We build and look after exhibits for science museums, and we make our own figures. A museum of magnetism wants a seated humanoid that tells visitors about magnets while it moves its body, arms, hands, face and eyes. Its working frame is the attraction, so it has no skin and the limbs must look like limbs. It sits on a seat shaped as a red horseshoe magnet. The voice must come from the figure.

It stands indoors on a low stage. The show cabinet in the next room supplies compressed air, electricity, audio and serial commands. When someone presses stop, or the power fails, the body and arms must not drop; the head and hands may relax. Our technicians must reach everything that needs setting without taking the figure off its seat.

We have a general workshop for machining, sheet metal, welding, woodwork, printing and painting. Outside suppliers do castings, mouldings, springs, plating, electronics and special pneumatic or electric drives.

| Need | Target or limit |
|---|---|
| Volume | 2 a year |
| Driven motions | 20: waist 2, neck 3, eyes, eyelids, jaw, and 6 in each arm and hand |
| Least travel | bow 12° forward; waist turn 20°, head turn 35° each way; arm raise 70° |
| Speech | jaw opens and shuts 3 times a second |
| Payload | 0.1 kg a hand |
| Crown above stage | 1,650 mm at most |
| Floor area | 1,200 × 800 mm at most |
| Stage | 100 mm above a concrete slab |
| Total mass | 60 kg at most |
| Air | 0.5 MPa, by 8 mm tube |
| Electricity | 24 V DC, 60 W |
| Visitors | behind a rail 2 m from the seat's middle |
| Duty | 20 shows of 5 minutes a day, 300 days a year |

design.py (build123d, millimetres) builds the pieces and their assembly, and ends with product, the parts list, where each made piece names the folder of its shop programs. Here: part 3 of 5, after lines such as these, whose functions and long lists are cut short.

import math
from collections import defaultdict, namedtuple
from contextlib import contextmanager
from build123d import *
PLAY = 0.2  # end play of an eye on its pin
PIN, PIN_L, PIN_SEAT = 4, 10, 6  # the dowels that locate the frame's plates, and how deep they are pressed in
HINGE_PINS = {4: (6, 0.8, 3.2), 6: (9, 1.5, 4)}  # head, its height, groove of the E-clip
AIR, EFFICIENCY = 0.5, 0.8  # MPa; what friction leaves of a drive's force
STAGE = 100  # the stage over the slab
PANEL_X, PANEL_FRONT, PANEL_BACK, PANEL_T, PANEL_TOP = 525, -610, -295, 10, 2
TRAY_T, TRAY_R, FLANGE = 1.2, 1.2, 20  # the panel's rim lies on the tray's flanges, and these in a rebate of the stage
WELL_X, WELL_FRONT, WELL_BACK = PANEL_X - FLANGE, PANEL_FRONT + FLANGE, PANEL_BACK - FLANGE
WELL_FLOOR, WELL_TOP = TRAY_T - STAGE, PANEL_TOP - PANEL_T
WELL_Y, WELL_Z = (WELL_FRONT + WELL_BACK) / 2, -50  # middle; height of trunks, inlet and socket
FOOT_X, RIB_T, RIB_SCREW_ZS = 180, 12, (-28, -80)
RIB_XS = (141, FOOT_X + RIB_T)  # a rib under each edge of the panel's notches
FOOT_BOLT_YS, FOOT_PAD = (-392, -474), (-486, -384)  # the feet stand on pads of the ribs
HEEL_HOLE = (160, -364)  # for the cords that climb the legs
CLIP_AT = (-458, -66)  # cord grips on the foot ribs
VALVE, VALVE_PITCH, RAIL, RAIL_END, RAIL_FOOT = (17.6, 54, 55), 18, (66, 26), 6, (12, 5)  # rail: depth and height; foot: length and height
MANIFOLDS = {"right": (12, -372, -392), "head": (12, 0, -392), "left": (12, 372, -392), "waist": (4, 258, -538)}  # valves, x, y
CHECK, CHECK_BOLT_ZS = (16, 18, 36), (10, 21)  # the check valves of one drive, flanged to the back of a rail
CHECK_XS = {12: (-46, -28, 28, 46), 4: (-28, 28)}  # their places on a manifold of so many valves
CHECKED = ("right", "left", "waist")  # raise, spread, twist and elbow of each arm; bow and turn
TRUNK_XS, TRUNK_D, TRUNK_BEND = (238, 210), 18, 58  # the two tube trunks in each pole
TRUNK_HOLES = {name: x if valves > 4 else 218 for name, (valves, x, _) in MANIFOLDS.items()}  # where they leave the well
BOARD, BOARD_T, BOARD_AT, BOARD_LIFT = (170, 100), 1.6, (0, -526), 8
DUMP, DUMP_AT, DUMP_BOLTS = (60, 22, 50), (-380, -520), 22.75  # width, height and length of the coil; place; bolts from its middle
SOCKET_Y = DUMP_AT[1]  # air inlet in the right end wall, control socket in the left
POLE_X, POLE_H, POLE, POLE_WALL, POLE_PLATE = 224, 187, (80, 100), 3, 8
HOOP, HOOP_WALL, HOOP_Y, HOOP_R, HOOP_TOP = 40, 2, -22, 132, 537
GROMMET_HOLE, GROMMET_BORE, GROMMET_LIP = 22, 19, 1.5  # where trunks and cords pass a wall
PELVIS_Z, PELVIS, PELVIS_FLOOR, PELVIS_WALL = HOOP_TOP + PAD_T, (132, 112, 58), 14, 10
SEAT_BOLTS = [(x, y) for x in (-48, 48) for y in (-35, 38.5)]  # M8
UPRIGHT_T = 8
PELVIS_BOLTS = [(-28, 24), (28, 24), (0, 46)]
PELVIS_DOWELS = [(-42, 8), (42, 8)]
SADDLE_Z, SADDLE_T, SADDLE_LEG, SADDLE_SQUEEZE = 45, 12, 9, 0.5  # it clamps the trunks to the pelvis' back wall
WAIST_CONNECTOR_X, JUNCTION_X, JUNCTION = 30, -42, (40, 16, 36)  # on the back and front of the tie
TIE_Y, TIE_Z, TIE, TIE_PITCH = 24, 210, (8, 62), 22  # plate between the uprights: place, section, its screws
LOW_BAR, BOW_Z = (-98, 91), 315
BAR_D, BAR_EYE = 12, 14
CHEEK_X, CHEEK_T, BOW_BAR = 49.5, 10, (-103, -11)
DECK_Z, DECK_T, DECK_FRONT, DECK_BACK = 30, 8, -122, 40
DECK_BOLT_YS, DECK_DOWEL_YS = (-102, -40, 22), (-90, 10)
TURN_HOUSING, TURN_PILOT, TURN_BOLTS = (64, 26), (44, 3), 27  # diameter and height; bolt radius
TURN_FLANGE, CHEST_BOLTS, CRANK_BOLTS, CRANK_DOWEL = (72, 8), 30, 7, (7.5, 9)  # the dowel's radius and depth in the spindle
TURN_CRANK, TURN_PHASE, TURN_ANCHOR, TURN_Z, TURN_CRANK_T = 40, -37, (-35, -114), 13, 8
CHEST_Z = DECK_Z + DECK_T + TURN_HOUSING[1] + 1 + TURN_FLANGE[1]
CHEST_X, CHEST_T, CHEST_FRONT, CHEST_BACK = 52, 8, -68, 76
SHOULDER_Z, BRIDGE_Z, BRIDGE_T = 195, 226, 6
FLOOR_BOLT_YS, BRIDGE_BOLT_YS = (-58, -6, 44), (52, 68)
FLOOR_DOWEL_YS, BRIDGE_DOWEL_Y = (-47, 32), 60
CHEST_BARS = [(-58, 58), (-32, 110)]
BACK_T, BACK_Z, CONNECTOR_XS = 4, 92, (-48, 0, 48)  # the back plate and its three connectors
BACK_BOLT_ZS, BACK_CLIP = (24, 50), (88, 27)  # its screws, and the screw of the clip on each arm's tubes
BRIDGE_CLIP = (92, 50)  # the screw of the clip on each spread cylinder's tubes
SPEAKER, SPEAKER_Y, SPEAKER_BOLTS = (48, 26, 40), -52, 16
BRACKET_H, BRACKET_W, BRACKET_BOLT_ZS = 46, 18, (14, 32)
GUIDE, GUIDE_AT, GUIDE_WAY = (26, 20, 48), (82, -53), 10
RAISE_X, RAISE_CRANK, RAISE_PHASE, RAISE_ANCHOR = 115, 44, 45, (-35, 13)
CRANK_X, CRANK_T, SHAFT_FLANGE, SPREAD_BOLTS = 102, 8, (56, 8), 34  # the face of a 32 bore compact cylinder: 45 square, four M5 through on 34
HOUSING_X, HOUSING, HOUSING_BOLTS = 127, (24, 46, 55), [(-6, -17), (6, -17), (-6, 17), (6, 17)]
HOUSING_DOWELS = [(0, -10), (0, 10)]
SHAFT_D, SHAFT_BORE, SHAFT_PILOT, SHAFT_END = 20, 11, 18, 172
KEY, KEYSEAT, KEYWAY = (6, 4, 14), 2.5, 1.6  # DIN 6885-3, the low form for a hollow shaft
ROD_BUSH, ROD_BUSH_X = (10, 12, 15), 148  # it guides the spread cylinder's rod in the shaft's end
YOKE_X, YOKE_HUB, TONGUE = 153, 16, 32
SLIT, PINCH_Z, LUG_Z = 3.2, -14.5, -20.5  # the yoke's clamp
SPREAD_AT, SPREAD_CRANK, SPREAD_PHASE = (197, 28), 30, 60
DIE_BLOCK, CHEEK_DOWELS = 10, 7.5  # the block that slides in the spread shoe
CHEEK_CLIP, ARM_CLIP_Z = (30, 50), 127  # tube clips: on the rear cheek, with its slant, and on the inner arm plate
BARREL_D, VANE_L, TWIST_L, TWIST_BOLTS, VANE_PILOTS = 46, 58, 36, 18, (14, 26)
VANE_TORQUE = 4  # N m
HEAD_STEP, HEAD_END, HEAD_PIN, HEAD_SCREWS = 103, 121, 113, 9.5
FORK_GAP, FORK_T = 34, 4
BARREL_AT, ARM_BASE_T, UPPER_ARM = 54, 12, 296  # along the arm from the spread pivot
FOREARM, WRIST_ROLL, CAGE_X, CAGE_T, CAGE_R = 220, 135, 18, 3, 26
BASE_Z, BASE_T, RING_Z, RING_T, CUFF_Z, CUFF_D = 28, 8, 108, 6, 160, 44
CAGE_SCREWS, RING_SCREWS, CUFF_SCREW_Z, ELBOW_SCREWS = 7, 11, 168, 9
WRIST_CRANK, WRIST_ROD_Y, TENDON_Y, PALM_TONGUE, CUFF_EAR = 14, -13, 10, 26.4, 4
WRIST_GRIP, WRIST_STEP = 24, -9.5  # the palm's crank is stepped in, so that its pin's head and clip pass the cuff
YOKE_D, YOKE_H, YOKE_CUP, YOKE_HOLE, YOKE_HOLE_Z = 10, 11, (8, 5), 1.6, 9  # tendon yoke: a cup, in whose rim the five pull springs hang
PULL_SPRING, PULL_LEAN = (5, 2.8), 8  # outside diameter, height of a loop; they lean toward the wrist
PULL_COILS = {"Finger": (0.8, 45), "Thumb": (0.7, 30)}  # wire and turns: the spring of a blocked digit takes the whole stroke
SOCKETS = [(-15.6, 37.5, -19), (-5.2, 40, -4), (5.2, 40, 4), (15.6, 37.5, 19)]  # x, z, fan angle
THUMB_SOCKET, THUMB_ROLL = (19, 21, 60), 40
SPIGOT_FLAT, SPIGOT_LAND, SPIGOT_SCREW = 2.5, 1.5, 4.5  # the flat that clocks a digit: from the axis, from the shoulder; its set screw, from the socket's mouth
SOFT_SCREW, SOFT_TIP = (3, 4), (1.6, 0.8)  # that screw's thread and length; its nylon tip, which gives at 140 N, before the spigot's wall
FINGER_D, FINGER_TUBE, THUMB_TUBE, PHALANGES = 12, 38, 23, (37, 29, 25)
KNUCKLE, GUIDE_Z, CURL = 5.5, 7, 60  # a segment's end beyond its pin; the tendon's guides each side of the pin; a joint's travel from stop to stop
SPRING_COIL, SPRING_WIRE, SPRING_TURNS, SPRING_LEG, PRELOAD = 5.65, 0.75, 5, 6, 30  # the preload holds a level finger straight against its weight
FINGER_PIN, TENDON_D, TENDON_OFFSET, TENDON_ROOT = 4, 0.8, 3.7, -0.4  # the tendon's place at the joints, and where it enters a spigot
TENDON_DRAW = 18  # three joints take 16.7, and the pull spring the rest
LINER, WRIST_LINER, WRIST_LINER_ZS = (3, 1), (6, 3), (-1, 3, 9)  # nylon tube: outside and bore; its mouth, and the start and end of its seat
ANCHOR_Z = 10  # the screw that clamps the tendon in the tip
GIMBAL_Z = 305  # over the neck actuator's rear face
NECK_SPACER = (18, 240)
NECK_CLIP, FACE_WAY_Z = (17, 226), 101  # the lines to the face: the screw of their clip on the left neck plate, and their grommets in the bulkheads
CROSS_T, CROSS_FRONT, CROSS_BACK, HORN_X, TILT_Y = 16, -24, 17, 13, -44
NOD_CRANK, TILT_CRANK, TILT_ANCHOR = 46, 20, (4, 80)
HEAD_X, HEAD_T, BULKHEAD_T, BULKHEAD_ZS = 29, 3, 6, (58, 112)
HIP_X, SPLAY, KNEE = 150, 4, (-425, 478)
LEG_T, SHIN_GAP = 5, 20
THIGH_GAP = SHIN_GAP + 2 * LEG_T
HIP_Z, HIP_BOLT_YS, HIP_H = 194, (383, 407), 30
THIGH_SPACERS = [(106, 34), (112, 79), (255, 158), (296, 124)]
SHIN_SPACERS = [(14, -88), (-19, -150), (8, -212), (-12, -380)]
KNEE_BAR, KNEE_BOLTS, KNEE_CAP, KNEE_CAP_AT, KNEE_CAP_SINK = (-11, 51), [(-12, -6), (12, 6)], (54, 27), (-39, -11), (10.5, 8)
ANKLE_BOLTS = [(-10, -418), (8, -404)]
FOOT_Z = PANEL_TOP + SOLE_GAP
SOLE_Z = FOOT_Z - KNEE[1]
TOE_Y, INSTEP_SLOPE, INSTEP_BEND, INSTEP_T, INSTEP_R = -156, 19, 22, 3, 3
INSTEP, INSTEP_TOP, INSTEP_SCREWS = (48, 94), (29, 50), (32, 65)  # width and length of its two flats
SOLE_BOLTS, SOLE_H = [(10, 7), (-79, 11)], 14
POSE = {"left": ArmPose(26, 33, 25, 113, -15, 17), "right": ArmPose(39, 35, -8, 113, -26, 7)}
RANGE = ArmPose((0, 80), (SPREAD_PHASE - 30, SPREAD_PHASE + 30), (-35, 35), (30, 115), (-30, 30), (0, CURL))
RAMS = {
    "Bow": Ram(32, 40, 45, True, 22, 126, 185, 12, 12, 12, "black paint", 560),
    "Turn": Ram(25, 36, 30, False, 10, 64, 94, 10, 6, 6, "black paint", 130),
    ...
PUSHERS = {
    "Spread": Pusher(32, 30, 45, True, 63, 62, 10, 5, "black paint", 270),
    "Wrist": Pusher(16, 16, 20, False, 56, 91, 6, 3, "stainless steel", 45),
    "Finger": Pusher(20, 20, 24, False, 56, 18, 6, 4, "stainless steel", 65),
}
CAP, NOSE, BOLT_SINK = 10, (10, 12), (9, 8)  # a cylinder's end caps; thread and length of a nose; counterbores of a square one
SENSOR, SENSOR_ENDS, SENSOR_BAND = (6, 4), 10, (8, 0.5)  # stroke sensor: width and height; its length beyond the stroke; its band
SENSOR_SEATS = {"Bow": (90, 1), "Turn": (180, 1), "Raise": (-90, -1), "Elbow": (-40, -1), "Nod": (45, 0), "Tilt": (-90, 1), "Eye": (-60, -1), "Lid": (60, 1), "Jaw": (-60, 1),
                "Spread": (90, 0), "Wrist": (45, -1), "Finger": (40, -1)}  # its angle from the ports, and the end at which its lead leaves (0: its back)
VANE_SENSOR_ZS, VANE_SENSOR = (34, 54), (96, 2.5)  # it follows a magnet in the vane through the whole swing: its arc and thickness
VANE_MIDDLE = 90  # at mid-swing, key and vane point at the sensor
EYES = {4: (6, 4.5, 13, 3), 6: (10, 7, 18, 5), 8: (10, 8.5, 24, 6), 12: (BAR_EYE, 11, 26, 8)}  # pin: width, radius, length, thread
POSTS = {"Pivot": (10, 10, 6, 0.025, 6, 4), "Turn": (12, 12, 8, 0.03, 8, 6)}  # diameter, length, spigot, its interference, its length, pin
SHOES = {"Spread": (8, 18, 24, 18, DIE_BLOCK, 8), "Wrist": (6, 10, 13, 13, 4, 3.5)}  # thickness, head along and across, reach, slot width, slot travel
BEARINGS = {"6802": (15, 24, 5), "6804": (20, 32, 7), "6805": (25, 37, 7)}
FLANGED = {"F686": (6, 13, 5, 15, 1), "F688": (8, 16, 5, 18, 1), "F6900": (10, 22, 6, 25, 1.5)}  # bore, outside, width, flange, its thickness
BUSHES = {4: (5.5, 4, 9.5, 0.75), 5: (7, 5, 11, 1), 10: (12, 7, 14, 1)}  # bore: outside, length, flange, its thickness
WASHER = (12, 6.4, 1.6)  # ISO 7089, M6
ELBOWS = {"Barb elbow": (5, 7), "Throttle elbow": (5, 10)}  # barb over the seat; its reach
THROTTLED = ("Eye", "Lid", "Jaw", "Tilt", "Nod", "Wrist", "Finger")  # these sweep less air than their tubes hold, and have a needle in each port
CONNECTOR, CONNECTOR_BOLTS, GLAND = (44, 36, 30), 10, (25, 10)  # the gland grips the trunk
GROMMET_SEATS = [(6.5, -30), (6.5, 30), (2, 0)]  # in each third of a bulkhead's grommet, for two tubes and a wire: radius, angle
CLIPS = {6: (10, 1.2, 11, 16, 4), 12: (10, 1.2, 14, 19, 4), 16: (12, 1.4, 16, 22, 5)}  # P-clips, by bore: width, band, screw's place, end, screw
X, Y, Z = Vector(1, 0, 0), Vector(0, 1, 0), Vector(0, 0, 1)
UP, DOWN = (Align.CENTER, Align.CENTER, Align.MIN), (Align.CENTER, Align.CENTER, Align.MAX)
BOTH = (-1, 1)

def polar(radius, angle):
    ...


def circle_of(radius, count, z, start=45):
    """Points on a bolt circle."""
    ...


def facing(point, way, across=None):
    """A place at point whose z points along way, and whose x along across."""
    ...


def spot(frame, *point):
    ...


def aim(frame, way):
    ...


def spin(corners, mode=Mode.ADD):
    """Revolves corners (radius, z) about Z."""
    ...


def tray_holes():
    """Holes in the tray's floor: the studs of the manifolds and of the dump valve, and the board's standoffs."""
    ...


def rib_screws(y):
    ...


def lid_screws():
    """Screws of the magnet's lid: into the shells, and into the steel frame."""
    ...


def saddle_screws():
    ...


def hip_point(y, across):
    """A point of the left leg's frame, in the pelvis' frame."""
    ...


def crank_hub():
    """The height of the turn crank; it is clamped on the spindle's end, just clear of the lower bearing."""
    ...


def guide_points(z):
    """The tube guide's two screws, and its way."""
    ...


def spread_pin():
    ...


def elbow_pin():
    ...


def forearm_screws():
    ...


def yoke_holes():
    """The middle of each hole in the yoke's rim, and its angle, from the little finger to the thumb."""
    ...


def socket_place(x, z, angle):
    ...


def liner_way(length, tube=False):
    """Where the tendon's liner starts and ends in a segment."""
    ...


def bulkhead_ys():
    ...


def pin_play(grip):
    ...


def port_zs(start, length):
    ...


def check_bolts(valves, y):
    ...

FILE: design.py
def make_finger_spring(curl):
    r = SPRING_COIL / 2
    with BuildPart() as part:
        with Locations(Rot(0, 90, 0)):
            Cylinder(r + SPRING_WIRE / 2, (SPRING_TURNS + 1) * SPRING_WIRE)
            Cylinder(r - SPRING_WIRE / 2, (SPRING_TURNS + 1) * SPRING_WIRE, mode=Mode.SUBTRACT)
        for place, length in spring_legs(curl):
            with Locations(place):
                Cylinder(SPRING_WIRE / 2 - 0.01, length, align=UP)
    return part.part


def spring_legs(curl):
    x, r = 2.4 * SPRING_WIRE, SPRING_COIL / 2
    return [(Pos(-x, -r, 0) * Rot(180, 0, 0), SPRING_LEG), (Rot(-curl, 0, 0) * Pos(x, -r, 0), SPRING_LEG)]


def pull_length(wire, turns):
    """Inside a pull spring's two loops."""
    return turns * wire + 2 * PULL_SPRING[1]


def make_pull_spring(wire, turns):
    r, length = (PULL_SPRING[0] - wire) / 2, pull_length(wire, turns)
    with BuildPart() as part:
        with Locations((0, 0, length / 2)):
            Cylinder(r + wire / 2, turns * wire)
            Cylinder(r - wire / 2, turns * wire, mode=Mode.SUBTRACT)
        with Locations(*[facing((0, 0, z), Y, Z) for z in (r - wire / 2, length - r + wire / 2)]):
            Torus(r, wire / 2)
    return part.part


def make_liner(size, length):
    """Nylon tube, with its mouths opened by a hot cone."""
    r, bore = size[0] / 2, size[1] / 2
    flare = r - 0.3 - bore
    with BuildPart() as part:
        spin([(r - 0.3, 0), (r, 0), (r, length), (r - 0.3, length), (bore, length - 1.5 * flare, 3), (bore, 1.5 * flare, 3)])
    return part.part


def liner_length(length, tube=False):
    start, end = liner_way(length, tube)
    return math.floor((end - start).length)


# ---------------------------------------------------------------- putting it together
places, bodies = defaultdict(list), defaultdict(list, frame=[])
joins, joints, stops, loops, couples, springs, drives, tools, cables = [], [], [], [], [], [], [], [], []
FLOOR = Pos(0, 0, STAGE)
groups, steps, ports, clips, links, fingers = [], [[]], {}, {}, {"well": FLOOR}, defaultdict(list)
SIDES = {"left": 1, "right": -1}


def copy(piece, body, place):
    places[piece].append(place)
    bodies[body].append(name := f"{piece}-{len(places[piece])}")
    return name


def step(names, way=None, travel=60):
    steps[-1].append({"put": names, **({"from": way, "travel": travel} if way is not None and steps[-1] else {})})


def put(piece, body, place, way=Z, travel=60):
    """One copy, which comes in from way (in the piece's own axes)."""
    step([name := copy(piece, body, place)], aim(place, way), travel)
    return name


def lands(way, approach):
    """What was put last comes along approach, and then down its dowels against way."""
    steps[-1][-1] = {"put": steps[-1][-1]["put"], "path": [way * (PIN_L - PIN_SEAT + 1), approach]}


@contextmanager
def aside(name, way, travel=80):
    """What is put inside is built on the bench, and then comes in as one from way."""
    steps.append([])
    yield
    groups.append({"group": name, "steps": steps.pop()})
    step(["@" + name], way, travel)


def screws(piece, body, frame, way, *points, travel=30):
    """Screws, nuts or pins that come in along way, side by side."""
    names = [copy(piece, body, frame * facing(p, way)) for p in points]
    step(names, aim(frame, way), travel)
    return names


def joint(name, kind, on, moves, frame, axis, span=None, pose=0):
    joints.append({"name": name, "type": kind, "on": on, "moves": moves, "at": frame.position, "axis": aim(frame, axis),
                   **({"range": [round(v - pose, 2) for v in span]} if span else {})})


def forces(unit):
    """A cylinder's pull after friction, and its full push."""
    push = AIR * math.pi / 4 * unit.bore**2
    return EFFICIENCY * push * (1 - (unit.rod / unit.bore) ** 2), push


def torques(unit, levers):
    """In N m: the pull on the shortest lever of a joint's range, and the push on the longest."""
    return [force * lever / 1000 for force, lever in zip(forces(unit), (min(levers), max(levers)))]


def slot_levers(crank, span, phase=0):
    return crank, *[polar(crank, angle - phase)[0] for angle in span]


def drive(name, by, rating, speed):
    """rating: rated and peak. The speed is limited by the manifold's exhaust throttles, or by the needles in a small cylinder's ports."""
    drives.append({"joint": name, "by": by, "rated": round(rating[0], 2), "peak": round(rating[1], 2), "speed": speed, "brake": False})


def bearing(kind, place, seat, housing, shaft):
    outer, inner = copy(f"Bearing {kind} outer ring", housing, place), copy(f"Bearing {kind} inner ring", shaft, place)
    step([outer, inner], aim(place, Z), 15)
    joins.append([outer, seat, "press"])
    return inner


def flanged(kind, frame, way, face, seat, housing, shaft):
    """A flanged bearing in the face of a plate."""
    _, _, width, _, lip = FLANGED[kind]
    return bearing(kind, frame * facing(Vector(face) + way * (lip - width), way), seat, housing, shaft)


def journal(piece, body, frame, way, face, ring):
    """A shoulder screw that carries a bearing's inner ring, with retaining compound."""
    joins.append([ring, screws(piece, body, frame, way, face)[0], "glue"])


def fit_post(piece, body, frame, way, face, plate):
    joins.append([screws(piece, body, frame, way, face, travel=45)[0], plate, "press"])


def fit_pins(body, frame, way, seat, *points):
    """Locating dowels, pressed into the face of seat."""
    joins.extend([pin, seat, "press"] for pin in screws(f"Dowel {PIN}x{PIN_L}", body, frame, way, *[Vector(p) - way * PIN_SEAT for p in points], travel=12))


def fit_hinge_pin(d, grip, body, frame, way, middle, side):
    """A headed pin that is pushed in by hand from way, and its E-clip, which goes on from side."""
    groove, middle = HINGE_PINS[d][2], Vector(middle)
    screws(f"Hinge pin {d}x{grip:g}", body, frame, way, middle + way * grip / 2, travel=grip + 6)
    put(f"E-clip {groove}", body, frame * facing(middle - way * (grip / 2 + pin_play(grip)), -way, -side), -X, 2 * d)


def fit_clip(name, bore, body, place):
    """A P-clip whose screw stands at place; its loop lies toward -x, and what it holds runs along y."""
    width, band, screw, _, m = CLIPS[bore]
    put(f"Clip {bore}", body, place * Pos(-screw, 0, 0), travel=12)
    screws(f"Button screw M{m}x8", body, place, Z, (0, 0, 2 * band), travel=12)
    clips[name] = body, place * Pos(-screw, 0, bore / 2 + band), width, CLIP_SEATS.get(bore)


def fit_elbows(name, body, place, radius, zs, turns, piece="Barb elbow"):
    """Barbed elbows in two ports that face +y; turns: where each points, from +z toward +x."""
    seats, (high, reach) = [place * facing((0, radius, z), Y, aim(Rot(0, turn, 0), Z)) for z, turn in zip(zs, turns)], ELBOWS[piece]
    for seat in seats:
        put(piece, body, seat, travel=10)
    ports[name] = [(body, spot(seat, reach, 0, high), aim(seat, X)) for seat in seats]


def cylinder(name, kind, body, rod_body, case, start, out, turns, s):
    """A cylinder with its sensor and elbows, its rod out by so much."""
    unit, (angle, end) = {**RAMS, **PUSHERS}[kind], SENSOR_SEATS[kind]
    by, sensor = [copy(f"{kind} cylinder", body, case), copy(f"{kind} piston rod", rod_body, case * Pos(0, 0, out))], case * Rot(0, 0, s * angle) * Pos(0, 0, start + unit.length / 2)
    step([*by, copy(f"{kind} sensor", body, sensor)])
    fit_elbows(name, body, case, unit.size / 2, port_zs(start, unit.length), turns, "Throttle elbow" if kind in THROTTLED else "Barb elbow")
    lead = end * Z if end else Y
    ports[name].append((body, spot(sensor, 0, (unit.size + SENSOR[1] * (1 + lead.Y)) / 2, end * (unit.stroke + SENSOR_ENDS) / 2), aim(sensor, lead)))
    return by

def ram(name, kind, parent, child, rear, pin, axis, speed, turns, s=1):
    """A pivoted cylinder between two pins, with its eye and elbows; its ports face rod x axis."""
    unit, case = RAMS[kind], facing(rear, pin - rear, axis)
    out = (pin - rear).length - unit.closed
    by = cylinder(name, kind, f"{name} cylinder", f"{name} rod", case, unit.back, out, turns, s)
    put(f"Rod eye {unit.pin}", f"{name} rod", case * Pos(0, 0, unit.closed + out), travel=20)
    joint(f"{name} cylinder swing", "hinge", parent, f"{name} cylinder", case, X)
    joint(f"{name} stroke", "slide", f"{name} cylinder", f"{name} rod", case, Z, (0, unit.stroke), out)
    loops.append({"between": [f"{name} rod", child], "at": pin, "axis": axis})
    links[f"{name} cylinder"] = case
    centre, way, (low, high) = next((j["at"], j["axis"], j["range"]) for j in joints if j["name"] == name)
    cranks = [(pin - centre).rotate(Axis((0, 0, 0), way), low + (high - low) * k / 20) for k in range(21)]
    drive(name, by, torques(unit, [abs(crank.cross((centre + crank - rear).normalized()).dot(way)) for crank in cranks]), speed)


def pusher(name, kind, body, rod_body, place, out, turn, turns, s):
    """A cylinder that is held by its front face, turned about its axis."""
    return cylinder(name, kind, body, rod_body, place * Rot(0, 0, turn), -PUSHERS[kind].length, out, turns, s)


def connector(name, body, place, plate, piece="Tube connector"):
    put(piece, body, place, Y)
    screws("Cap screw M3x10" if plate < 6 else "Cap screw M3x14", body, place, -Y, *[(0, -plate, s * CONNECTOR_BOLTS) for s in BOTH])
    links[name] = place


def build_seat():
    with aside("seat frame", Z):
        caps = []
        for s in BOTH:
            foot = FLOOR * Pos(s * POLE_X, 0, -STAGE)
            sole, pole = put("Pole sole", "frame", foot), put("Pole", "frame", foot * Pos(0, 0, POLE_PLATE))
            caps.append(put("Pole cap", "frame", foot * Pos(0, 0, STAGE + POLE_H)))
            joins.extend([[pole, sole, "weld"], [caps[-1], pole, "weld"]])  # MIG fillets on the ledges, left as welded: stage and limbs hide them
        hoop, pad = put("Seat hoop", "frame", FLOOR * Pos(0, HOOP_Y, 0)), put("Seat pad", "frame", FLOOR * Pos(0, 0, HOOP_TOP))
        joins.extend([[hoop, other, "weld"] for other in caps + [pad]])
    screws(f"Grommet {POLE_WALL}", "frame", FLOOR, -Y, *[(s * x, -POLE[1] / 2, WELL_Z) for s in BOTH for x in TRUNK_XS])
    for shell in ("Magnet crown", "Left magnet limb", "Right magnet limb"):
        put(shell, "frame", FLOOR, -Y, 120)
    put("Magnet lid", "frame", FLOOR, Y)
    for piece, points in zip(("Tapping screw 2.9x13", "Button screw M4x10"), lid_screws()):
        screws(piece, "frame", FLOOR, Y, *points)


def build_well():
    manifolds, dump, board = tray_holes()
    with aside("well", -Y):
        tray = put("Well tray", "frame", FLOOR)
        for piece, group in (("Clinch stud M4x12", manifolds), ("Clinch stud M4x30", dump), ("Clinch standoff", board)):
            names = [copy(piece, "frame", FLOOR * Pos(x, y, -STAGE)) for x, y in group]
            step(names, -Z, 35)
            joins.extend([name, tray, "press"] for name in names)
        screws(f"Grommet {TRAY_T}", "frame", FLOOR, Y, *[(x, WELL_BACK, WELL_Z) for x in TRUNK_HOLES.values()])
        foot_ribs = {s: put("Foot rib", "frame", FLOOR * Pos(s * FOOT_X, 0, 0), travel=STAGE) for s in BOTH}
        for side, s in SIDES.items():
            fit_clip(f"{side} rib clip", 6, "frame", FLOOR * facing((s * (FOOT_X - RIB_T / 2), CLIP_AT[0], CLIP_AT[1] + CLIPS[6][2]), -s * X, Z))
            for x in RIB_XS:
                put("Well rib", "frame", FLOOR * Pos(s * x, 0, 0), travel=STAGE)
        for way, y in ((-Y, WELL_FRONT), (Y, WELL_BACK)):
            screws("Button screw M5x10", "frame", FLOOR, way, *rib_screws(y))
        for name, (valves, x, y) in MANIFOLDS.items():
            rail, back = FLOOR * Pos(x, y, WELL_FLOOR), RAIL[0] / 2
            with aside(f"{name} manifold", Z, STAGE):
                put(f"Valve manifold {valves}", "frame", rail)
                if name in CHECKED:
                    step([copy("Check block", "frame", rail * Pos(u, back, 0)) for u in CHECK_XS[valves]], Y)
                    screws("Cap screw M3x25", "frame", rail, Y, *check_bolts(valves, back + CHECK[1]))
        put("Dump valve", "frame", FLOOR * Pos(*DUMP_AT, WELL_FLOOR), travel=STAGE)
        screws("Nut M4", "frame", FLOOR, Z, *[(x, y, WELL_FLOOR + high) for group, high in ((manifolds, RAIL_FOOT[1]), (dump, DUMP[1])) for x, y in group])
        put("Driver board", "frame", FLOOR * Pos(*BOARD_AT, BOARD_LIFT - STAGE), travel=STAGE)
        screws("Button screw M3x6", "frame", FLOOR, Z, *[(x, y, BOARD_LIFT + BOARD_T - STAGE) for x, y in board])
        for s, piece in zip(BOTH, ("Air inlet union", "Control socket")):
            screws(piece, "frame", FLOOR, s * X, (s * WELL_X, SOCKET_Y, WELL_Z))
            screws("Panel nut M16", "frame", FLOOR, -s * X, (s * (WELL_X - TRAY_T), SOCKET_Y, WELL_Z))
    for s in BOTH:
        joins.append([put("Heel plate", "frame", FLOOR * Pos(0, 0, PANEL_TOP - PANEL_T / 2) * Rot(0, 90 - 90 * s, 0), s * Z), foot_ribs[s], "glue"])
    screws(f"Grommet {PANEL_T}", "frame", FLOOR, Z, *[(s * HEEL_HOLE[0], HEEL_HOLE[1], PANEL_TOP) for s in BOTH])


def build_upright(side, s):
    pelvis, w, hip = links["pelvis"], PELVIS[0] / 2, hip_point(0, 0).Z
    with aside(f"{side} upright", s * X):
        upright = put("Upright", "frame", pelvis * Pos(s * (w + UPRIGHT_T / 2), 0, 0))
        ring = flanged("F6900", pelvis, s * X, (s * (w + UPRIGHT_T), 0, BOW_Z), upright, "frame", "waist")
        put("Hip block", "frame", pelvis * Pos(0, 0, hip) * Rot(0, 90 - 90 * s, 0), X)
        screws("Cap screw M6x20", "frame", pelvis, -s * X, *[(s * w, KNEE[0] + y, hip) for y in HIP_BOLT_YS])
    screws("Button screw M6x16", "frame", pelvis, s * X, *[(s * (w + UPRIGHT_T), y, z) for y, z in PELVIS_BOLTS])
    return ring


def build_pelvis():
    """The tie and the low bar go onto the right upright, and the left upright closes the frame."""
    pelvis = links["pelvis"] = FLOOR * Pos(0, 0, PELVIS_Z)
    bow = links["waist"] = pelvis * Pos(0, 0, BOW_Z)
    w, face = PELVIS[0] / 2, PELVIS[0] / 2 + UPRIGHT_T
    with aside("pelvis", Z):
        block = put("Pelvis", "frame", pelvis)
        for s in BOTH:
            fit_pins("frame", pelvis, s * X, block, *[(s * w, y, z) for y, z in PELVIS_DOWELS])
    joint("waist bow", "hinge", "frame", "waist", bow, X, (-5, 15))
    screws("Cap screw M8x25", "frame", pelvis, Z, *[(x, y, PELVIS_FLOOR) for x, y in SEAT_BOLTS])
    put("Trunk saddle", "frame", pelvis * Pos(0, PELVIS[1] / 2 - PELVIS_WALL, SADDLE_Z))
    screws("Button screw M4x20", "frame", pelvis, Y, *[(x, PELVIS[1] / 2, SADDLE_Z) for x in saddle_screws()])
    rings = {}
    for side, s in reversed(SIDES.items()):
        rings[s] = build_upright(side, s)
        if side == "right":
            with aside("waist tie", X):
                tie = put("Waist tie", "frame", pelvis * Pos(0, TIE_Y, TIE_Z))
                for t in BOTH:
                    fit_pins("frame", pelvis, t * X, tie, (t * w, TIE_Y, TIE_Z + TIE_PITCH / 2))
                connector("waist connector", "frame", pelvis * Pos(WAIST_CONNECTOR_X, TIE_Y + TIE[0] / 2, TIE_Z), TIE[0])
                connector("junction", "frame", pelvis * Pos(JUNCTION_X, TIE_Y - TIE[0] / 2, TIE_Z) * Rot(0, 0, 180), TIE[0], "Junction box")
            with aside("bow cylinder", X, 100):
                ram("waist bow", "Bow", "frame", "waist", spot(pelvis, 0, *LOW_BAR), spot(bow, 0, *BOW_BAR), X, 20, (0, 180))
                for piece, body, place in (("Low bar", "frame", pelvis * Pos(0, *LOW_BAR)), ("Bow bar", "waist", bow * Pos(0, *BOW_BAR))):
                    put(piece, body, place * facing((0, 0, 0), X), travel=90)
                    for t in BOTH:
                        put("Circlip 12", body, place * facing((t * BAR_EYE / 2, 0, 0), t * X), travel=70)
        screws("Cap screw M5x16", "frame", pelvis, s * X, *[(s * face, TIE_Y, TIE_Z + k * TIE_PITCH) for k in (-1, 0, 1)])
        screws("Button screw M6x20", "frame", pelvis, s * X, (s * face, *LOW_BAR))
    return rings


def build_leg(side, s):
    knee = FLOOR * Pos(s * HIP_X, 0, 0) * Rot(0, 0, s * SPLAY) * Pos(0, *KNEE)
    foot, shin, thigh = knee * Pos(0, 0, SOLE_Z), SHIN_GAP / 2 + LEG_T, THIGH_GAP / 2 + LEG_T
    across = lambda x, points: [(x, y, z) for y, z in points]
    hip = [(y, HIP_Z) for y in HIP_BOLT_YS]
    with aside(f"{side} leg", aim(knee, s * X)):
        put("Shin plate", "frame", knee * Pos(LEG_T / 2 - shin, 0, 0))
        screws("Shin spacer", "frame", knee, X, *across(-SHIN_GAP / 2, SHIN_SPACERS + ANKLE_BOLTS + [KNEE_BAR]))
        put("Knee block", "frame", knee, X)
        put("Shin plate", "frame", knee * Pos(shin - LEG_T / 2, 0, 0), X)
        put("Thigh plate", "frame", knee * Pos(LEG_T / 2 - thigh, 0, 0), -X)
        screws("Thigh spacer", "frame", knee, X, *across(-THIGH_GAP / 2, THIGH_SPACERS))
        screws("Hip spacer", "frame", knee, X, *across(-THIGH_GAP / 2, hip))
        put("Thigh plate", "frame", knee * Pos(thigh - LEG_T / 2, 0, 0), X)
        screws("Cap screw M6x50", "frame", knee, s * X, *across(s * thigh, KNEE_BOLTS))
        screws("Washer M6", "frame", knee, -s * X, *across(-s * thigh, KNEE_BOLTS))
        screws("Lock nut M6", "frame", knee, -s * X, *across(-s * (thigh + WASHER[2]), KNEE_BOLTS))
        put("Foot plate", "frame", foot * Pos(LEG_T / 2 - thigh, 0, 0), -X)
        put("Sole", "frame", foot, X)
        put("Foot plate", "frame", foot * Pos(thigh - LEG_T / 2, 0, 0), X)
        for t in BOTH:
            screws("Cap screw M5x12", "frame", knee, t * X, *across(t * shin, SHIN_SPACERS + [KNEE_BAR]), *across(t * thigh, THIGH_SPACERS))
            screws("Cap screw M5x16", "frame", knee, t * X, *across(t * thigh, ANKLE_BOLTS))
            screws("Cap screw M5x12", "frame", foot, t * X, *across(t * thigh, SOLE_BOLTS))
        cap = knee * facing((0, *KNEE_CAP_AT), -Y)
        put("Knee cap", "frame", cap)
        screws("Black screw M6x30", "frame", cap, Z, (0, 0, KNEE_CAP[1] - KNEE_CAP_SINK[1]))
    screws("Cap screw M6x50", "frame", knee, s * X, *across(s * thigh, hip))
    screws("Cap screw M6x25", "frame", FLOOR, Z, *[(s * FOOT_X, y, FOOT_Z + SOLE_H) for y in FOOT_BOLT_YS], travel=130)
    instep = foot * Pos(0, TOE_Y, 0) * Rot(INSTEP_SLOPE, 0, 0)
    put("Instep", "frame", instep, travel=30)
    screws("Black screw M5x8", "frame", instep, Z, *[(0, y, INSTEP_T) for y in INSTEP_SCREWS])
    links[f"{side} leg"] = knee


def build_waist(rings):
    bow, deck, w = links["waist"], DECK_Z + DECK_T, CHEEK_X + CHEEK_T
    joint("waist turn", "hinge", "waist", "chest", bow * Pos(0, 0, CHEST_Z), Z, (-25, 25))
    crank = bow * Pos(0, 0, TURN_Z + EYES[6][0] / 2) * Rot(0, 0, TURN_PHASE)
    with aside("waist", Z, 120):
        fit_post("Turn post", "waist", bow, -Z, (*TURN_ANCHOR, DECK_Z), put("Bow deck", "waist", bow * Pos(0, 0, DECK_Z)))
        with aside("turn bearing", Z):
            housing, width = put("Turn housing", "waist", bow * Pos(0, 0, deck)), BEARINGS["6805"][2]
            inner = [bearing("6805", bow * facing((0, 0, z), way), housing, "waist", "chest") for z, way in ((deck + TURN_HOUSING[1] - width, Z), (deck - TURN_PILOT[1] + width, -Z))]
            with aside("turn spindle", Z):
                spindle = put("Turn spindle", "chest", bow * Pos(0, 0, CHEST_Z))
                joins.append([screws("Dowel 4x20", "chest", crank, -Z, (-CRANK_DOWEL[0], 0, crank_hub() + CRANK_DOWEL[1]))[0], spindle, "press"])
            joins.extend([ring, spindle, "glue"] for ring in inner)
        screws("Button screw M5x16", "waist", bow, -Z, *circle_of(TURN_BOLTS, 4, DECK_Z))
        put("Turn crank", "chest", crank, -Z)
        screws("Cap screw M5x25", "chest", crank, -Z, *circle_of(CRANK_BOLTS, 3, 0, 0))
        with aside("turn cylinder", -Z):
            ram("waist turn", "Turn", "waist", "chest", spot(bow, *TURN_ANCHOR, TURN_Z), spot(crank, TURN_CRANK, 0, -EYES[6][0] / 2), -Z, 30, (90, 90))
        screws("Shoulder screw 6x10", "waist", bow, -Z, (*TURN_ANCHOR, DECK_Z - POSTS["Turn"][1]))
        screws("Shoulder screw 6x10", "chest", crank, -Z, (TURN_CRANK, 0, 0))
        for side, s in SIDES.items():
            with aside(f"{side} bow cheek", -Z):
                middle = bow * Pos(s * (w - CHEEK_T / 2), 0, 0)
                fit_pins("waist", middle, Z, put(f"{side.title()} bow cheek", "waist", middle), *[(0, y, DECK_Z) for y in DECK_DOWEL_YS])
            screws("Cap screw M5x16", "waist", bow, Z, *[(s * (w - CHEEK_T / 2), y, deck) for y in DECK_BOLT_YS])
    for s in BOTH:
        journal("Shoulder screw 10x16", "waist", bow, s * X, (s * w, 0, 0), rings[s])
        screws("Button screw M6x20", "waist", bow, s * X, (s * w, *BOW_BAR))
    links["chest"] = bow * Pos(0, 0, CHEST_Z)


def twist_unit(name, frame, angle, fixed, turning, colour, turn, turns):
    """Vane actuator, bearing housing and spindle. angle: from mid-swing; turn: a quarter to either side, for the ports."""
    width, face, case = BEARINGS["6802"][2], VANE_L + TWIST_L, frame * Rot(0, 0, turn)
    spindle_place = case * Rot(0, 0, VANE_MIDDLE + angle)
    with aside(f"{name} actuator", Z):
        by = [copy(f"{colour} vane actuator", fixed, case), copy("Vane rotor", turning, spindle_place)]
        step([*by, copy("Vane sensor", fixed, case)])
        fit_elbows(name, fixed, case, BARREL_D / 2, port_zs(0, VANE_L / 2), turns)
        ports[name].append((fixed, spot(case, 0, (BARREL_D + SENSOR[1]) / 2, VANE_SENSOR_ZS[1]), aim(case, Z)))
    with aside(f"{name} bearings", aim(frame, Z), 40):
        housing = put(f"{colour} twist housing", fixed, frame * Pos(0, 0, VANE_L))
        inner = [bearing("6802", frame * facing((0, 0, z), way), housing, fixed, turning) for z, way in ((face - width, Z), (VANE_L + 7 + width, -Z))]
        spindle = put("Twist spindle", turning, spindle_place)
        joins.extend([ring, spindle, "glue"] for ring in inner)
        put("Circlip 15", turning, spindle_place * facing((0, 0, VANE_L + 7), -Z), travel=15)
    drive(name, by, (EFFICIENCY * VANE_TORQUE, VANE_TORQUE), 60)


def fork_plates(piece, kind, body, child, frame, pivot_z, clip):
    """Two plates on a twist spindle's flats. Each gets its flanged bearing on the bench, and one a clip: its side, name, bore and place."""
    rings, face = {}, FORK_GAP / 2 + FORK_T
    for s in BOTH:
        with aside(f"{body} plate {s:+}", aim(frame, s * X), 60):
            plate = put(piece, body, frame * Pos(s * (face - FORK_T / 2), 0, 0))
            rings[s] = flanged(kind, frame, s * X, (s * face, 0, pivot_z), plate, body, child)
            if s == clip[0]:
                fit_clip(*clip[1:3], body, frame * clip[3])
        screws("Button screw M4x10", body, frame, s * X, *[(s * face, t * HEAD_SCREWS, HEAD_PIN) for t in BOTH])
    return rings


def build_chest():
    chest, face = links["chest"], CHEST_X + CHEST_T
    neck = links["neck"] = chest * Pos(0, 0, CHEST_T)
    joint("neck turn", "hinge", "chest", "neck", neck, Z, (-40, 40))
    with aside("chest floor", Z):
        twist_unit("neck turn", neck, 0, "chest", "neck", "Black", 90, (65, 65))
        with aside("dowelled floor", -Z):
            floor = put("Chest floor", "chest", chest)
            for s in BOTH:
                fit_pins("chest", chest, s * X, floor, *[(s * CHEST_X, y, CHEST_T / 2) for y in FLOOR_DOWEL_YS])
        screws("Cap screw M4x70", "chest", chest, -Z, *circle_of(TWIST_BOLTS, 4, 4.5))
    screws("Cap screw M5x16", "chest", chest, Z, *circle_of(CHEST_BOLTS, 4, CHEST_T))
    put("Loudspeaker", "chest", chest * Pos(0, SPEAKER_Y, CHEST_T))
    screws("Cap screw M3x14", "chest", chest, -Z, *[(s * SPEAKER_BOLTS, SPEAKER_Y, 0) for s in BOTH])  # they go in dry, to spare the ABS
    build_neck(neck)
    for side, s in SIDES.items():
        with aside(f"{side} chest plate", s * X):
            middle = chest * Pos(s * (face - CHEST_T / 2), 0, 0)
            fit_pins("chest", middle, Z, put("Chest plate", "chest", middle), (0, BRIDGE_DOWEL_Y, BRIDGE_Z))
            put("Raise bracket", "chest", chest * Pos(s * face, RAISE_ANCHOR[0], 0) * Rot(0, 0, 90 - 90 * s), X)
            screws("Button screw M5x16", "chest", chest, -s * X, *[(s * CHEST_X, RAISE_ANCHOR[0], z) for z in BRACKET_BOLT_ZS])
        screws("Button screw M5x16", "chest", chest, s * X, *[(s * face, y, CHEST_T / 2) for y in FLOOR_BOLT_YS])
        if side == "left":  # the bars go onto the first plate, and the second closes the frame
            screws("Chest bar", "chest", chest, -X, *[(CHEST_X, y, z) for y, z in CHEST_BARS])
        screws("Button screw M5x16", "chest", chest, s * X, *[(s * face, y, z) for y, z in CHEST_BARS])
    back = chest * Pos(0, CHEST_BACK + BACK_T, BACK_Z)
    with aside("back plate", Y):
        put("Back plate", "chest", back * Pos(0, -BACK_T, 0))
        for name, x in zip(("right", "head", "left"), CONNECTOR_XS):
            connector(f"{name} connector", "chest", back * Pos(x, 0, 0), BACK_T)
        for side, s in SIDES.items():
            fit_clip(f"{side} back clip", 16, "chest", back * facing((s * BACK_CLIP[0], 0, BACK_CLIP[1]), Y, -Z))
    screws("Cap screw M4x12", "chest", back, Y, *[(s * (face - CHEST_T / 2), 0, z) for s in BOTH for z in BACK_BOLT_ZS])
    bridge = chest * Pos(0, 0, BRIDGE_Z)
    plate = put("Bridge", "chest", bridge)
    lands(Z, 160 * Y)
    screws("Button screw M5x16", "chest", bridge, Z, *[(s * (face - CHEST_T / 2), y, BRIDGE_T) for s in BOTH for y in BRIDGE_BOLT_YS])
    for side, s in SIDES.items():
        fit_clip(f"{side} bridge clip", 12, "chest", bridge * facing((s * BRIDGE_CLIP[0], BRIDGE_CLIP[1], BRIDGE_T), Z, s * X))
        guide = bridge * Pos(s * GUIDE_AT[0], GUIDE_AT[1], 0)
        put("Tube guide", "chest", guide, -Y)
        screws("Button screw M4x12", "chest", guide, Z, *guide_points(BRIDGE_T)[0])
        joins.append([screws(f"Bush {GUIDE_WAY}", "chest", guide, Z, *guide_points(BRIDGE_T)[1])[0], plate, "press"])  # it lines the bridge's hole
        lined = BRIDGE_T + BUSHES[GUIDE_WAY][3]
        clips[f"{side} guide"] = "chest", guide * Pos(*guide_points((lined - GUIDE[2]) / 2)[1][0]) * Rot(90, 0, 0), GUIDE[2] + lined, CLIP_SEATS[GUIDE_WAY]


def build_shoulder(side, s):
    """The raise and spread axes; the yoke's frame has x outward on both sides."""
    pose, chest, shaft_body = POSE[side], links["chest"], f"{side} shoulder"
    axis = chest * Pos(0, 0, SHOULDER_Z)
    links[shaft_body] = axis * Rot(-pose.lift, 0, 0)
    yoke = links[shaft_body] * Rot(0, 0, 90 - 90 * s)
    crank = axis * Rot(RAISE_PHASE - pose.lift, 0, 0) * facing((s * CRANK_X, 0, 0), s * X, -Y)
    shaft = yoke * facing((CRANK_X + CRANK_T, 0, 0), X, Y)
    arm = yoke * Pos(SPREAD_AT[0], 0, SPREAD_AT[1]) * Rot(0, -pose.spread, 0) * Rot(180, 0, 0) * Rot(0, 0, 90)
    pin, unit = spot(arm, 0, -spread_pin()[0], spread_pin()[1]), PUSHERS["Spread"]
    out = SPREAD_AT[0] + polar(SPREAD_CRANK, pose.spread - SPREAD_PHASE)[1] - SHOES["Spread"][3] - CRANK_X - unit.closed
    joint(f"{side} shoulder raise", "hinge", "chest", shaft_body, axis * Pos(s * SPREAD_AT[0], 0, 0), -X, RANGE.lift, pose.lift)
    joint(f"{side} shoulder spread", "hinge", shaft_body, f"{side} barrel", yoke * Pos(SPREAD_AT[0], 0, SPREAD_AT[1]), -Y, RANGE.spread, pose.spread)
    joint(f"{side} spread stroke", "slide", shaft_body, f"{side} spread rod", crank, Z, (0, unit.stroke), out)
    rise = lambda angle: SPREAD_CRANK - polar(SPREAD_CRANK, angle - SPREAD_PHASE)[0]
    joint(f"{side} die block slide", "slide", f"{side} spread rod", f"{side} die block", facing(pin, aim(yoke, Z)), Z, (0, rise(RANGE.spread[0])), rise(pose.spread))
    loops.append({"between": [f"{side} die block", f"{side} barrel"], "at": pin, "axis": aim(yoke, Y)})
    middle, width = HOUSING_X + HOUSING[0] / 2, BEARINGS["6804"][2]
    with aside(f"{side} shoulder", s * X):
        with aside(f"{side} spread cylinder", Z):
            by = pusher(f"{side} shoulder spread", "Spread", shaft_body, f"{side} spread rod", crank, out, 90 - 90 * s, (-50 * s, -120 * s), s)
        put("Raise crank", shaft_body, crank, travel=110)
        with aside(f"{side} raise shaft", s * X, 110):
            tube = put("Raise shaft", shaft_body, shaft)
            joins.append([screws("Rod bush", shaft_body, yoke, X, (ROD_BUSH_X, 0, 0))[0], tube, "press"])
        screws("Cap screw M5x70", shaft_body, crank, -Z, *circle_of(SPREAD_BOLTS / math.sqrt(2), 4, BOLT_SINK[1] - unit.length), travel=80)
        with aside(f"{side} shoulder bearings", s * X):
            housing = put("Shoulder housing", "chest", axis * Pos(s * middle, 0, 0))
            fit_pins("chest", chest, Z, housing, *[(s * middle + x, y, BRIDGE_Z) for x, y in HOUSING_DOWELS])
            put("Bearing spacer", "chest", axis * facing((s * middle, 0, 0), X, -Z), -Z)
            screws("Set screw M4x10", "chest", chest, -Z, (s * middle, 0, BRIDGE_Z - HOUSING[2]))
            inner = [bearing("6804", axis * facing((s * middle + t * (HOUSING[0] / 2 - width), 0, 0), t * X), housing, "chest", shaft_body) for t in BOTH]
        joins.extend([ring, tube, "glue"] for ring in inner)
        put("Shaft ring", shaft_body, yoke * facing((HOUSING_X + HOUSING[0], 0, 0), X))
        put("Parallel key", shaft_body, yoke * Rot(-90, 0, 0) * Pos(YOKE_X + YOKE_HUB / 2, 0, SHAFT_D / 2 - KEYSEAT), travel=10)
        joins.append([put("Shoulder yoke", shaft_body, yoke * Pos(YOKE_X, 0, 0), X), tube, "clamp"])
        screws("Cap screw M5x30", shaft_body, yoke, Y, (YOKE_X + YOKE_HUB / 2, TONGUE / 2, PINCH_Z), travel=35)
        put("Circlip 20", shaft_body, yoke * facing((YOKE_X + YOKE_HUB, 0, 0), X, -Y), travel=8)
        put("Spread shoe", f"{side} spread rod", yoke * facing((CRANK_X + unit.closed + out, 0, 0), X, Y))
        put("Die block", f"{side} die block", facing(pin, aim(yoke, Y), aim(yoke, X)))
    lands(-Z, 160 * s * X)
    drive(f"{side} shoulder spread", by, torques(unit, slot_levers(SPREAD_CRANK, RANGE.spread, SPREAD_PHASE)), 60)
    screws("Button screw M5x14", "chest", chest, Z, *[(s * middle + x, y, BRIDGE_Z + BRIDGE_T) for x, y in HOUSING_BOLTS])
    half = EYES[8][0] / 2
    with aside(f"{side} raise cylinder", -Y):
        ram(f"{side} shoulder raise", "Raise", "chest", shaft_body, spot(chest, s * RAISE_X, *RAISE_ANCHOR), spot(crank, RAISE_CRANK, 0, CRANK_T + half), X, 60, (-75 * s, -130 * s), s)
    screws("Shoulder screw 8x10", "chest", chest, s * X, (s * (RAISE_X - half), *RAISE_ANCHOR))
    screws("Shoulder screw 8x10", shaft_body, crank, Z, (RAISE_CRANK, 0, CRANK_T))
    build_arm(side, s, arm * Rot(0, 0, 180))


def build_arm(side, s, fork):
    """From the spread pivot out; the fork's frame has x along that pivot, y outward and z down the arm."""
    pose, barrel_body, upper, fore = POSE[side], f"{side} barrel", f"{side} upper arm", f"{side} forearm"
    unit = fork * Pos(0, 0, BARREL_AT) * Rot(0, 0, 90 * s)
    arm = unit * Rot(0, 0, -s * pose.twist)
    elbow = arm * Pos(0, 0, UPPER_ARM - BARREL_AT) * Rot(-pose.elbow, 0, 0)
    joint(f"{side} arm twist", "hinge", barrel_body, upper, unit * Pos(0, 0, VANE_L + TWIST_L), -s * Z, RANGE.twist, pose.twist)
    joint(f"{side} elbow", "hinge", upper, fore, elbow, -X, RANGE.elbow, pose.elbow)
    face, rings = FORK_GAP / 2 + FORK_T, {}
    with aside(f"{side} upper arm", aim(fork, Z)):
        twist_unit(f"{side} arm twist", unit, -s * pose.twist, barrel_body, upper, "Bright", 90 * s, (-75 * s, -75 * s))
        with aside(f"{side} arm base", aim(fork, -Z)):
            base = put("Arm base", barrel_body, fork * Pos(0, 0, BARREL_AT))
            for t in BOTH:
                fit_pins(barrel_body, fork, t * X, base, *[(t * FORK_GAP / 2, k * CHEEK_DOWELS, BARREL_AT - ARM_BASE_T / 2) for k in BOTH])
        screws("Cap screw M4x80", barrel_body, fork, -Z, *circle_of(TWIST_BOLTS, 4, BARREL_AT - ARM_BASE_T))
        for t in BOTH:
            with aside(f"{side} cheek {t:+}", aim(fork, t * X), 60):
                cheek = put("Shoulder cheek", barrel_body, fork * Pos(t * (face - FORK_T / 2), 0, 0))
                rings[t] = flanged("F688", fork, t * X, (t * face, 0, 0), cheek, barrel_body, f"{side} shoulder")
            screws("Button screw M5x12", barrel_body, fork, t * X, (t * face, 0, BARREL_AT - ARM_BASE_T / 2))
        pivots = fork_plates("Arm plate", "F688", upper, fore, arm, UPPER_ARM - BARREL_AT, (-s, f"{side} arm clip", 12, facing((-s * face, 0, ARM_CLIP_Z), -s * X, Y)))
        with aside(f"{side} elbow cylinder", aim(arm, Z), 150):
            ram(f"{side} elbow", "Elbow", upper, fore, spot(arm, 0, 0, HEAD_PIN), spot(elbow, 0, *elbow_pin()), aim(arm, -X), 90, (90 * s, 180), s)
        fit_hinge_pin(6, 2 * face, upper, arm, -s * X, (0, 0, HEAD_PIN), Z)
        fit_clip(f"{side} cheek clip", 16, barrel_body, fork * facing((s * face, 0, CHEEK_CLIP[0]), s * X, (0, *polar(1, -CHEEK_CLIP[1]))))
    for t in BOTH:
        journal("Shoulder screw 8x6", f"{side} shoulder", fork, t * X, (t * TONGUE / 2, 0, 0), rings[t])
    fit_hinge_pin(6, 2 * face, barrel_body, fork, -s * X, (0, *spread_pin()), -Y)
    with aside(f"{side} forearm", aim(elbow, Z)):
        build_forearm(side, s, elbow)
    for t in BOTH:
        journal("Shoulder screw 8x6", fore, elbow, t * X, (t * TONGUE / 2, 0, 0), pivots[t])
    fit_hinge_pin(6, TONGUE, fore, elbow, s * X, (0, *elbow_pin()), -Z)
    links.update({barrel_body: fork, upper: arm})


def build_forearm(side, s, elbow):
    pose, fore, hand_body = POSE[side], f"{side} forearm", f"{side} hand"
    cage = elbow * Rot(0, 0, s * WRIST_ROLL)
    wrist = cage * Pos(0, 0, FOREARM)
    hand = wrist * Rot(-pose.wrist, 0, 0)
    put("Elbow block", fore, elbow)
    put("Forearm base", fore, cage * Pos(0, 0, BASE_Z + BASE_T / 2) * Rot(0, 90 - 90 * s, 0) * Pos(0, 0, -BASE_T / 2), s * Z)
    screws("Button screw M5x16", fore, elbow, Z, *[(t * ELBOW_SCREWS, 0, BASE_Z + BASE_T) for t in BOTH])
    pin, (push, pull) = spot(hand, 0, -WRIST_CRANK, 0), [cage * Pos(0, y, RING_Z) for y in (WRIST_ROD_Y, TENDON_Y)]
    pushed = FOREARM + polar(WRIST_CRANK, pose.wrist)[1] - SHOES["Wrist"][3] - RING_Z - PUSHERS["Wrist"].closed
    draw = TENDON_DRAW / CURL  # of the yoke for a degree at each joint
    pulled = PUSHERS["Finger"].stroke - 1 - draw * pose.curl
    with aside(f"{side} forearm cylinders", aim(cage, Z)):
        put("Forearm ring", fore, cage * Pos(0, 0, RING_Z))
        with aside(f"{side} wrist cylinder", aim(cage, -Z), 130):
            by = pusher(f"{side} wrist", "Wrist", fore, f"{side} wrist rod", push, pushed, 180, (180, 180 - 30 * s), s)
            drive(f"{side} wrist", by, torques(PUSHERS["Wrist"], slot_levers(WRIST_CRANK, RANGE.wrist)), 90)
        with aside(f"{side} finger cylinder", aim(cage, -Z)):
            by = pusher(f"{side} fingers", "Finger", fore, f"{side} tendon yoke", pull, pulled, 0, (180, 180 - 30 * s), s)
            drive(f"{side} fingers", by, forces(PUSHERS["Finger"]), 50)
        for place in (push, pull):
            put("Nose nut", fore, place * Pos(0, 0, RING_T), travel=120)
        yoke = pull * Pos(0, 0, PUSHERS["Finger"].closed + pulled)
        put("Tendon yoke", f"{side} tendon yoke", yoke)
    cuff = put("Cuff", fore, cage * Pos(0, 0, CUFF_Z))
    ports[f"{side} tendons"] = []
    for kind, (hole, angle) in zip(4 * ["Finger"] + ["Thumb"], yoke_holes()):
        hook = yoke * Pos(s * hole.X, hole.Y, hole.Z + YOKE_HOLE / 2 - PLAY) * Rot(PULL_LEAN, 0, 0) * Rot(0, 0, s * angle)
        steps[-1].append({"put": [copy(f"{kind} pull spring", f"{side} tendon yoke", hook)], "in_place": "opened"})  # its loop is closed round the rim, and captive
        ports[f"{side} tendons"].append((f"{side} tendon yoke", spot(hook, 0, 0, pull_length(*PULL_COILS[kind])), aim(hook, Z)))
    for t in BOTH:
        put("Forearm plate", fore, cage * Pos(t * (CAGE_X + CAGE_T / 2), 0, 0), t * X)
        screws("Button screw M3x8", fore, cage, t * X, *[(t * (CAGE_X + CAGE_T), y, z) for y, z in forearm_screws()])
        joins.append([screws("Bush 5", fore, wrist, t * X, (t * CAGE_X, 0, 0))[0], cuff, "press"])
    put("Wrist shoe", f"{side} wrist rod", push * Pos(0, 0, PUSHERS["Wrist"].closed + pushed))
    joint(f"{side} wrist", "hinge", fore, hand_body, wrist, -X, RANGE.wrist, pose.wrist)
    joint(f"{side} wrist stroke", "slide", fore, f"{side} wrist rod", push, Z, (0, PUSHERS["Wrist"].stroke), pushed)
    loops.append({"between": [f"{side} wrist rod", hand_body], "type": "slot", "at": pin, "axis": aim(cage, X), "along": aim(cage, Y)})
    joint(f"{side} fingers", "slide", fore, f"{side} tendon yoke", pull, -Z, (0, draw * RANGE.curl[1]), draw * pose.curl)
    links.update({fore: cage, hand_body: hand})
    with aside(f"{side} hand", aim(cage, Z)):
        palm = build_hand(side, s, hand, 1 / draw)
    for t in BOTH:
        screws("Shoulder screw 5x6", hand_body, hand, t * X, (t * PALM_TONGUE / 2, 0, 0))
    fit_hinge_pin(4, WRIST_GRIP, hand_body, hand, s * X, (0, -WRIST_CRANK, 0), -Y)
    tools.append({"on": palm, "at": spot(hand, 0, 20, 80), "payload_kg": 0.1})


def fit_liner(segment, body, frame, length, tube=False):
    start, end = liner_way(length, tube)
    joins.append([screws(f"Liner {liner_length(length, tube)}", body, frame, (end - start).normalized(), start, travel=length + 20)[0], segment, "glue"])

def build_hand(side, s, hand, ratio):
    hand_body = f"{side} hand"
    palm = put(f"{side.title()} palm", hand_body, hand)
    joins.append([put("Wrist liner", hand_body, hand * Pos(0, 0, WRIST_LINER_ZS[0]), -Z, 25), palm, "glue"])
    chain = list(zip(("First phalanx", "Middle phalanx", "Finger tip"), PHALANGES))
    short = [("Short phalanx", PHALANGES[1]), *chain[1:]]
    chains = {"little": short, "ring": chain, "middle": chain, "index": short}
    digits = [(name, socket_place(s * x, z, s * angle), 0, "Palm tube", FINGER_TUBE, chains[name]) for name, (x, z, angle) in zip(chains, SOCKETS)]
    x, z, angle = THUMB_SOCKET
    digits.append(("thumb", socket_place(s * x, z, s * angle), s * THUMB_ROLL, "Thumb tube", THUMB_TUBE, chain[1:]))
    for digit, socket, roll, tube, length, segments in digits:
        frame, parent, curl = hand * socket * Rot(0, 0, roll), hand_body, POSE[side].curl
        fingers[side].append(bones := [(parent, frame, length)])
        with aside(f"{side} {digit}", aim(frame, Z), 20):
            before = put(tube, hand_body, frame)
            joins.append([before, palm, "glue"])
            fit_liner(before, hand_body, frame, length, tube=True)
            for k, (piece, next_length) in enumerate(segments, 1):
                body, knuckle = f"{side} {digit} {k}", frame * Pos(0, 0, length)
                frame = knuckle * Rot(-curl, 0, 0)
                phalanx_copy = put(piece, body, frame, travel=20)
                if piece == "Finger tip":
                    screws("Button screw M3x5", body, frame, Y, (0, TENDON_OFFSET, ANCHOR_Z), travel=8)
                else:
                    fit_liner(phalanx_copy, body, frame, next_length)
                spring = put(f"{side.title()} finger spring", parent, knuckle, aim(Rot(-curl / 2, 0, 0), Y), 15)
                fit_hinge_pin(FINGER_PIN, FINGER_D, parent, knuckle, s * X, (0, 0, 0), -Y)
                joint(f"{body} joint", "hinge", parent, body, knuckle, -X, RANGE.curl, curl)
                stops.extend({"joint": f"{body} joint", "at": end - curl, "between": [phalanx_copy, before]} for end in RANGE.curl)
                # The thumb has two joints: its softer pull spring takes the third one's share
                couples.append({"follows": f"{body} joint", "drive": f"{side} fingers", "ratio": round(ratio, 4), "cable": True})
                (root, a), (tip, b) = spring_legs(curl)
                springs.append({"copy": spring, "from": [parent, spot(knuckle * root, 0, 0, a)], "to": [body, spot(knuckle * tip, 0, 0, b)]})
                parent, before, length = body, phalanx_copy, next_length
                bones.append((body, frame, length))
        screws("Nylon-tipped screw", hand_body, hand * socket, -Y, (0, -SPIGOT_FLAT - SOFT_TIP[1] - SOFT_SCREW[1], -SPIGOT_SCREW))  # it turns the flat square before the compound sets
    return palm


def build_neck(neck):
    head = links["head"] = neck * Pos(0, 0, GIMBAL_Z)
    joint("neck nod", "hinge", "neck", "cross", head, X, (-20, 20))
    joint("neck tilt", "hinge", "cross", "head", head, Y, (-15, 15))
    rings = fork_plates("Neck plate", "F686", "neck", "cross", neck, GIMBAL_Z, (1, "head neck clip", 16, facing((FORK_GAP / 2, *NECK_CLIP), -X, -Y)))
    with aside("nod cylinder", -Y):
        ram("neck nod", "Nod", "neck", "cross", spot(neck, 0, 0, HEAD_PIN), spot(head, 0, -NOD_CRANK, 0), X, 60, (-10, 180))
    fit_hinge_pin(6, FORK_GAP + 2 * FORK_T, "neck", neck, X, (0, 0, HEAD_PIN), Z)
    put("Neck spacer", "neck", neck * facing((-FORK_GAP / 2, *NECK_SPACER), X, Y), X)
    with aside("neck cross", Z):
        cross = put("Neck cross", "cross", head)
        for name, s, y in zip(("front", "rear"), BOTH, bulkhead_ys()):
            face = y + s * BULKHEAD_T / 2
            with aside(f"{name} bulkhead", s * Y, 60):
                plate = put("Bulkhead", "head", head * Pos(0, y, 0))
                ring = flanged("F686", head, s * Y, (0, face, 0), plate, "head", "cross")
                if s < 0:
                    fit_post("Pivot post", "head", head, -Y, (TILT_ANCHOR[0], face, TILT_ANCHOR[1]), plate)
                joins.append([put("Face grommet", "head", head * facing((0, y + BULKHEAD_T / 2, FACE_WAY_Z), Y, -X), s * Z, 15), plate, "press"])
                clips[f"head {name} grommet"] = "head", head * Pos(0, y, FACE_WAY_Z), BULKHEAD_T + 2 * GROMMET_LIP, GROMMET_SEATS
            journal("Shoulder screw 6x8", "cross", head, s * Y, (0, CROSS_FRONT if s < 0 else CROSS_BACK, 0), ring)
        fit_post("Pivot post", "cross", head, X, (-HORN_X, -NOD_CRANK, 0), cross)
    for s in BOTH:
        screws("Button screw M4x10", "neck", neck, s * X, (s * (FORK_GAP / 2 + FORK_T), *NECK_SPACER))
        journal("Shoulder screw 6x6", "cross", head, s * X, (s * TONGUE / 2, 0, 0), rings[s])
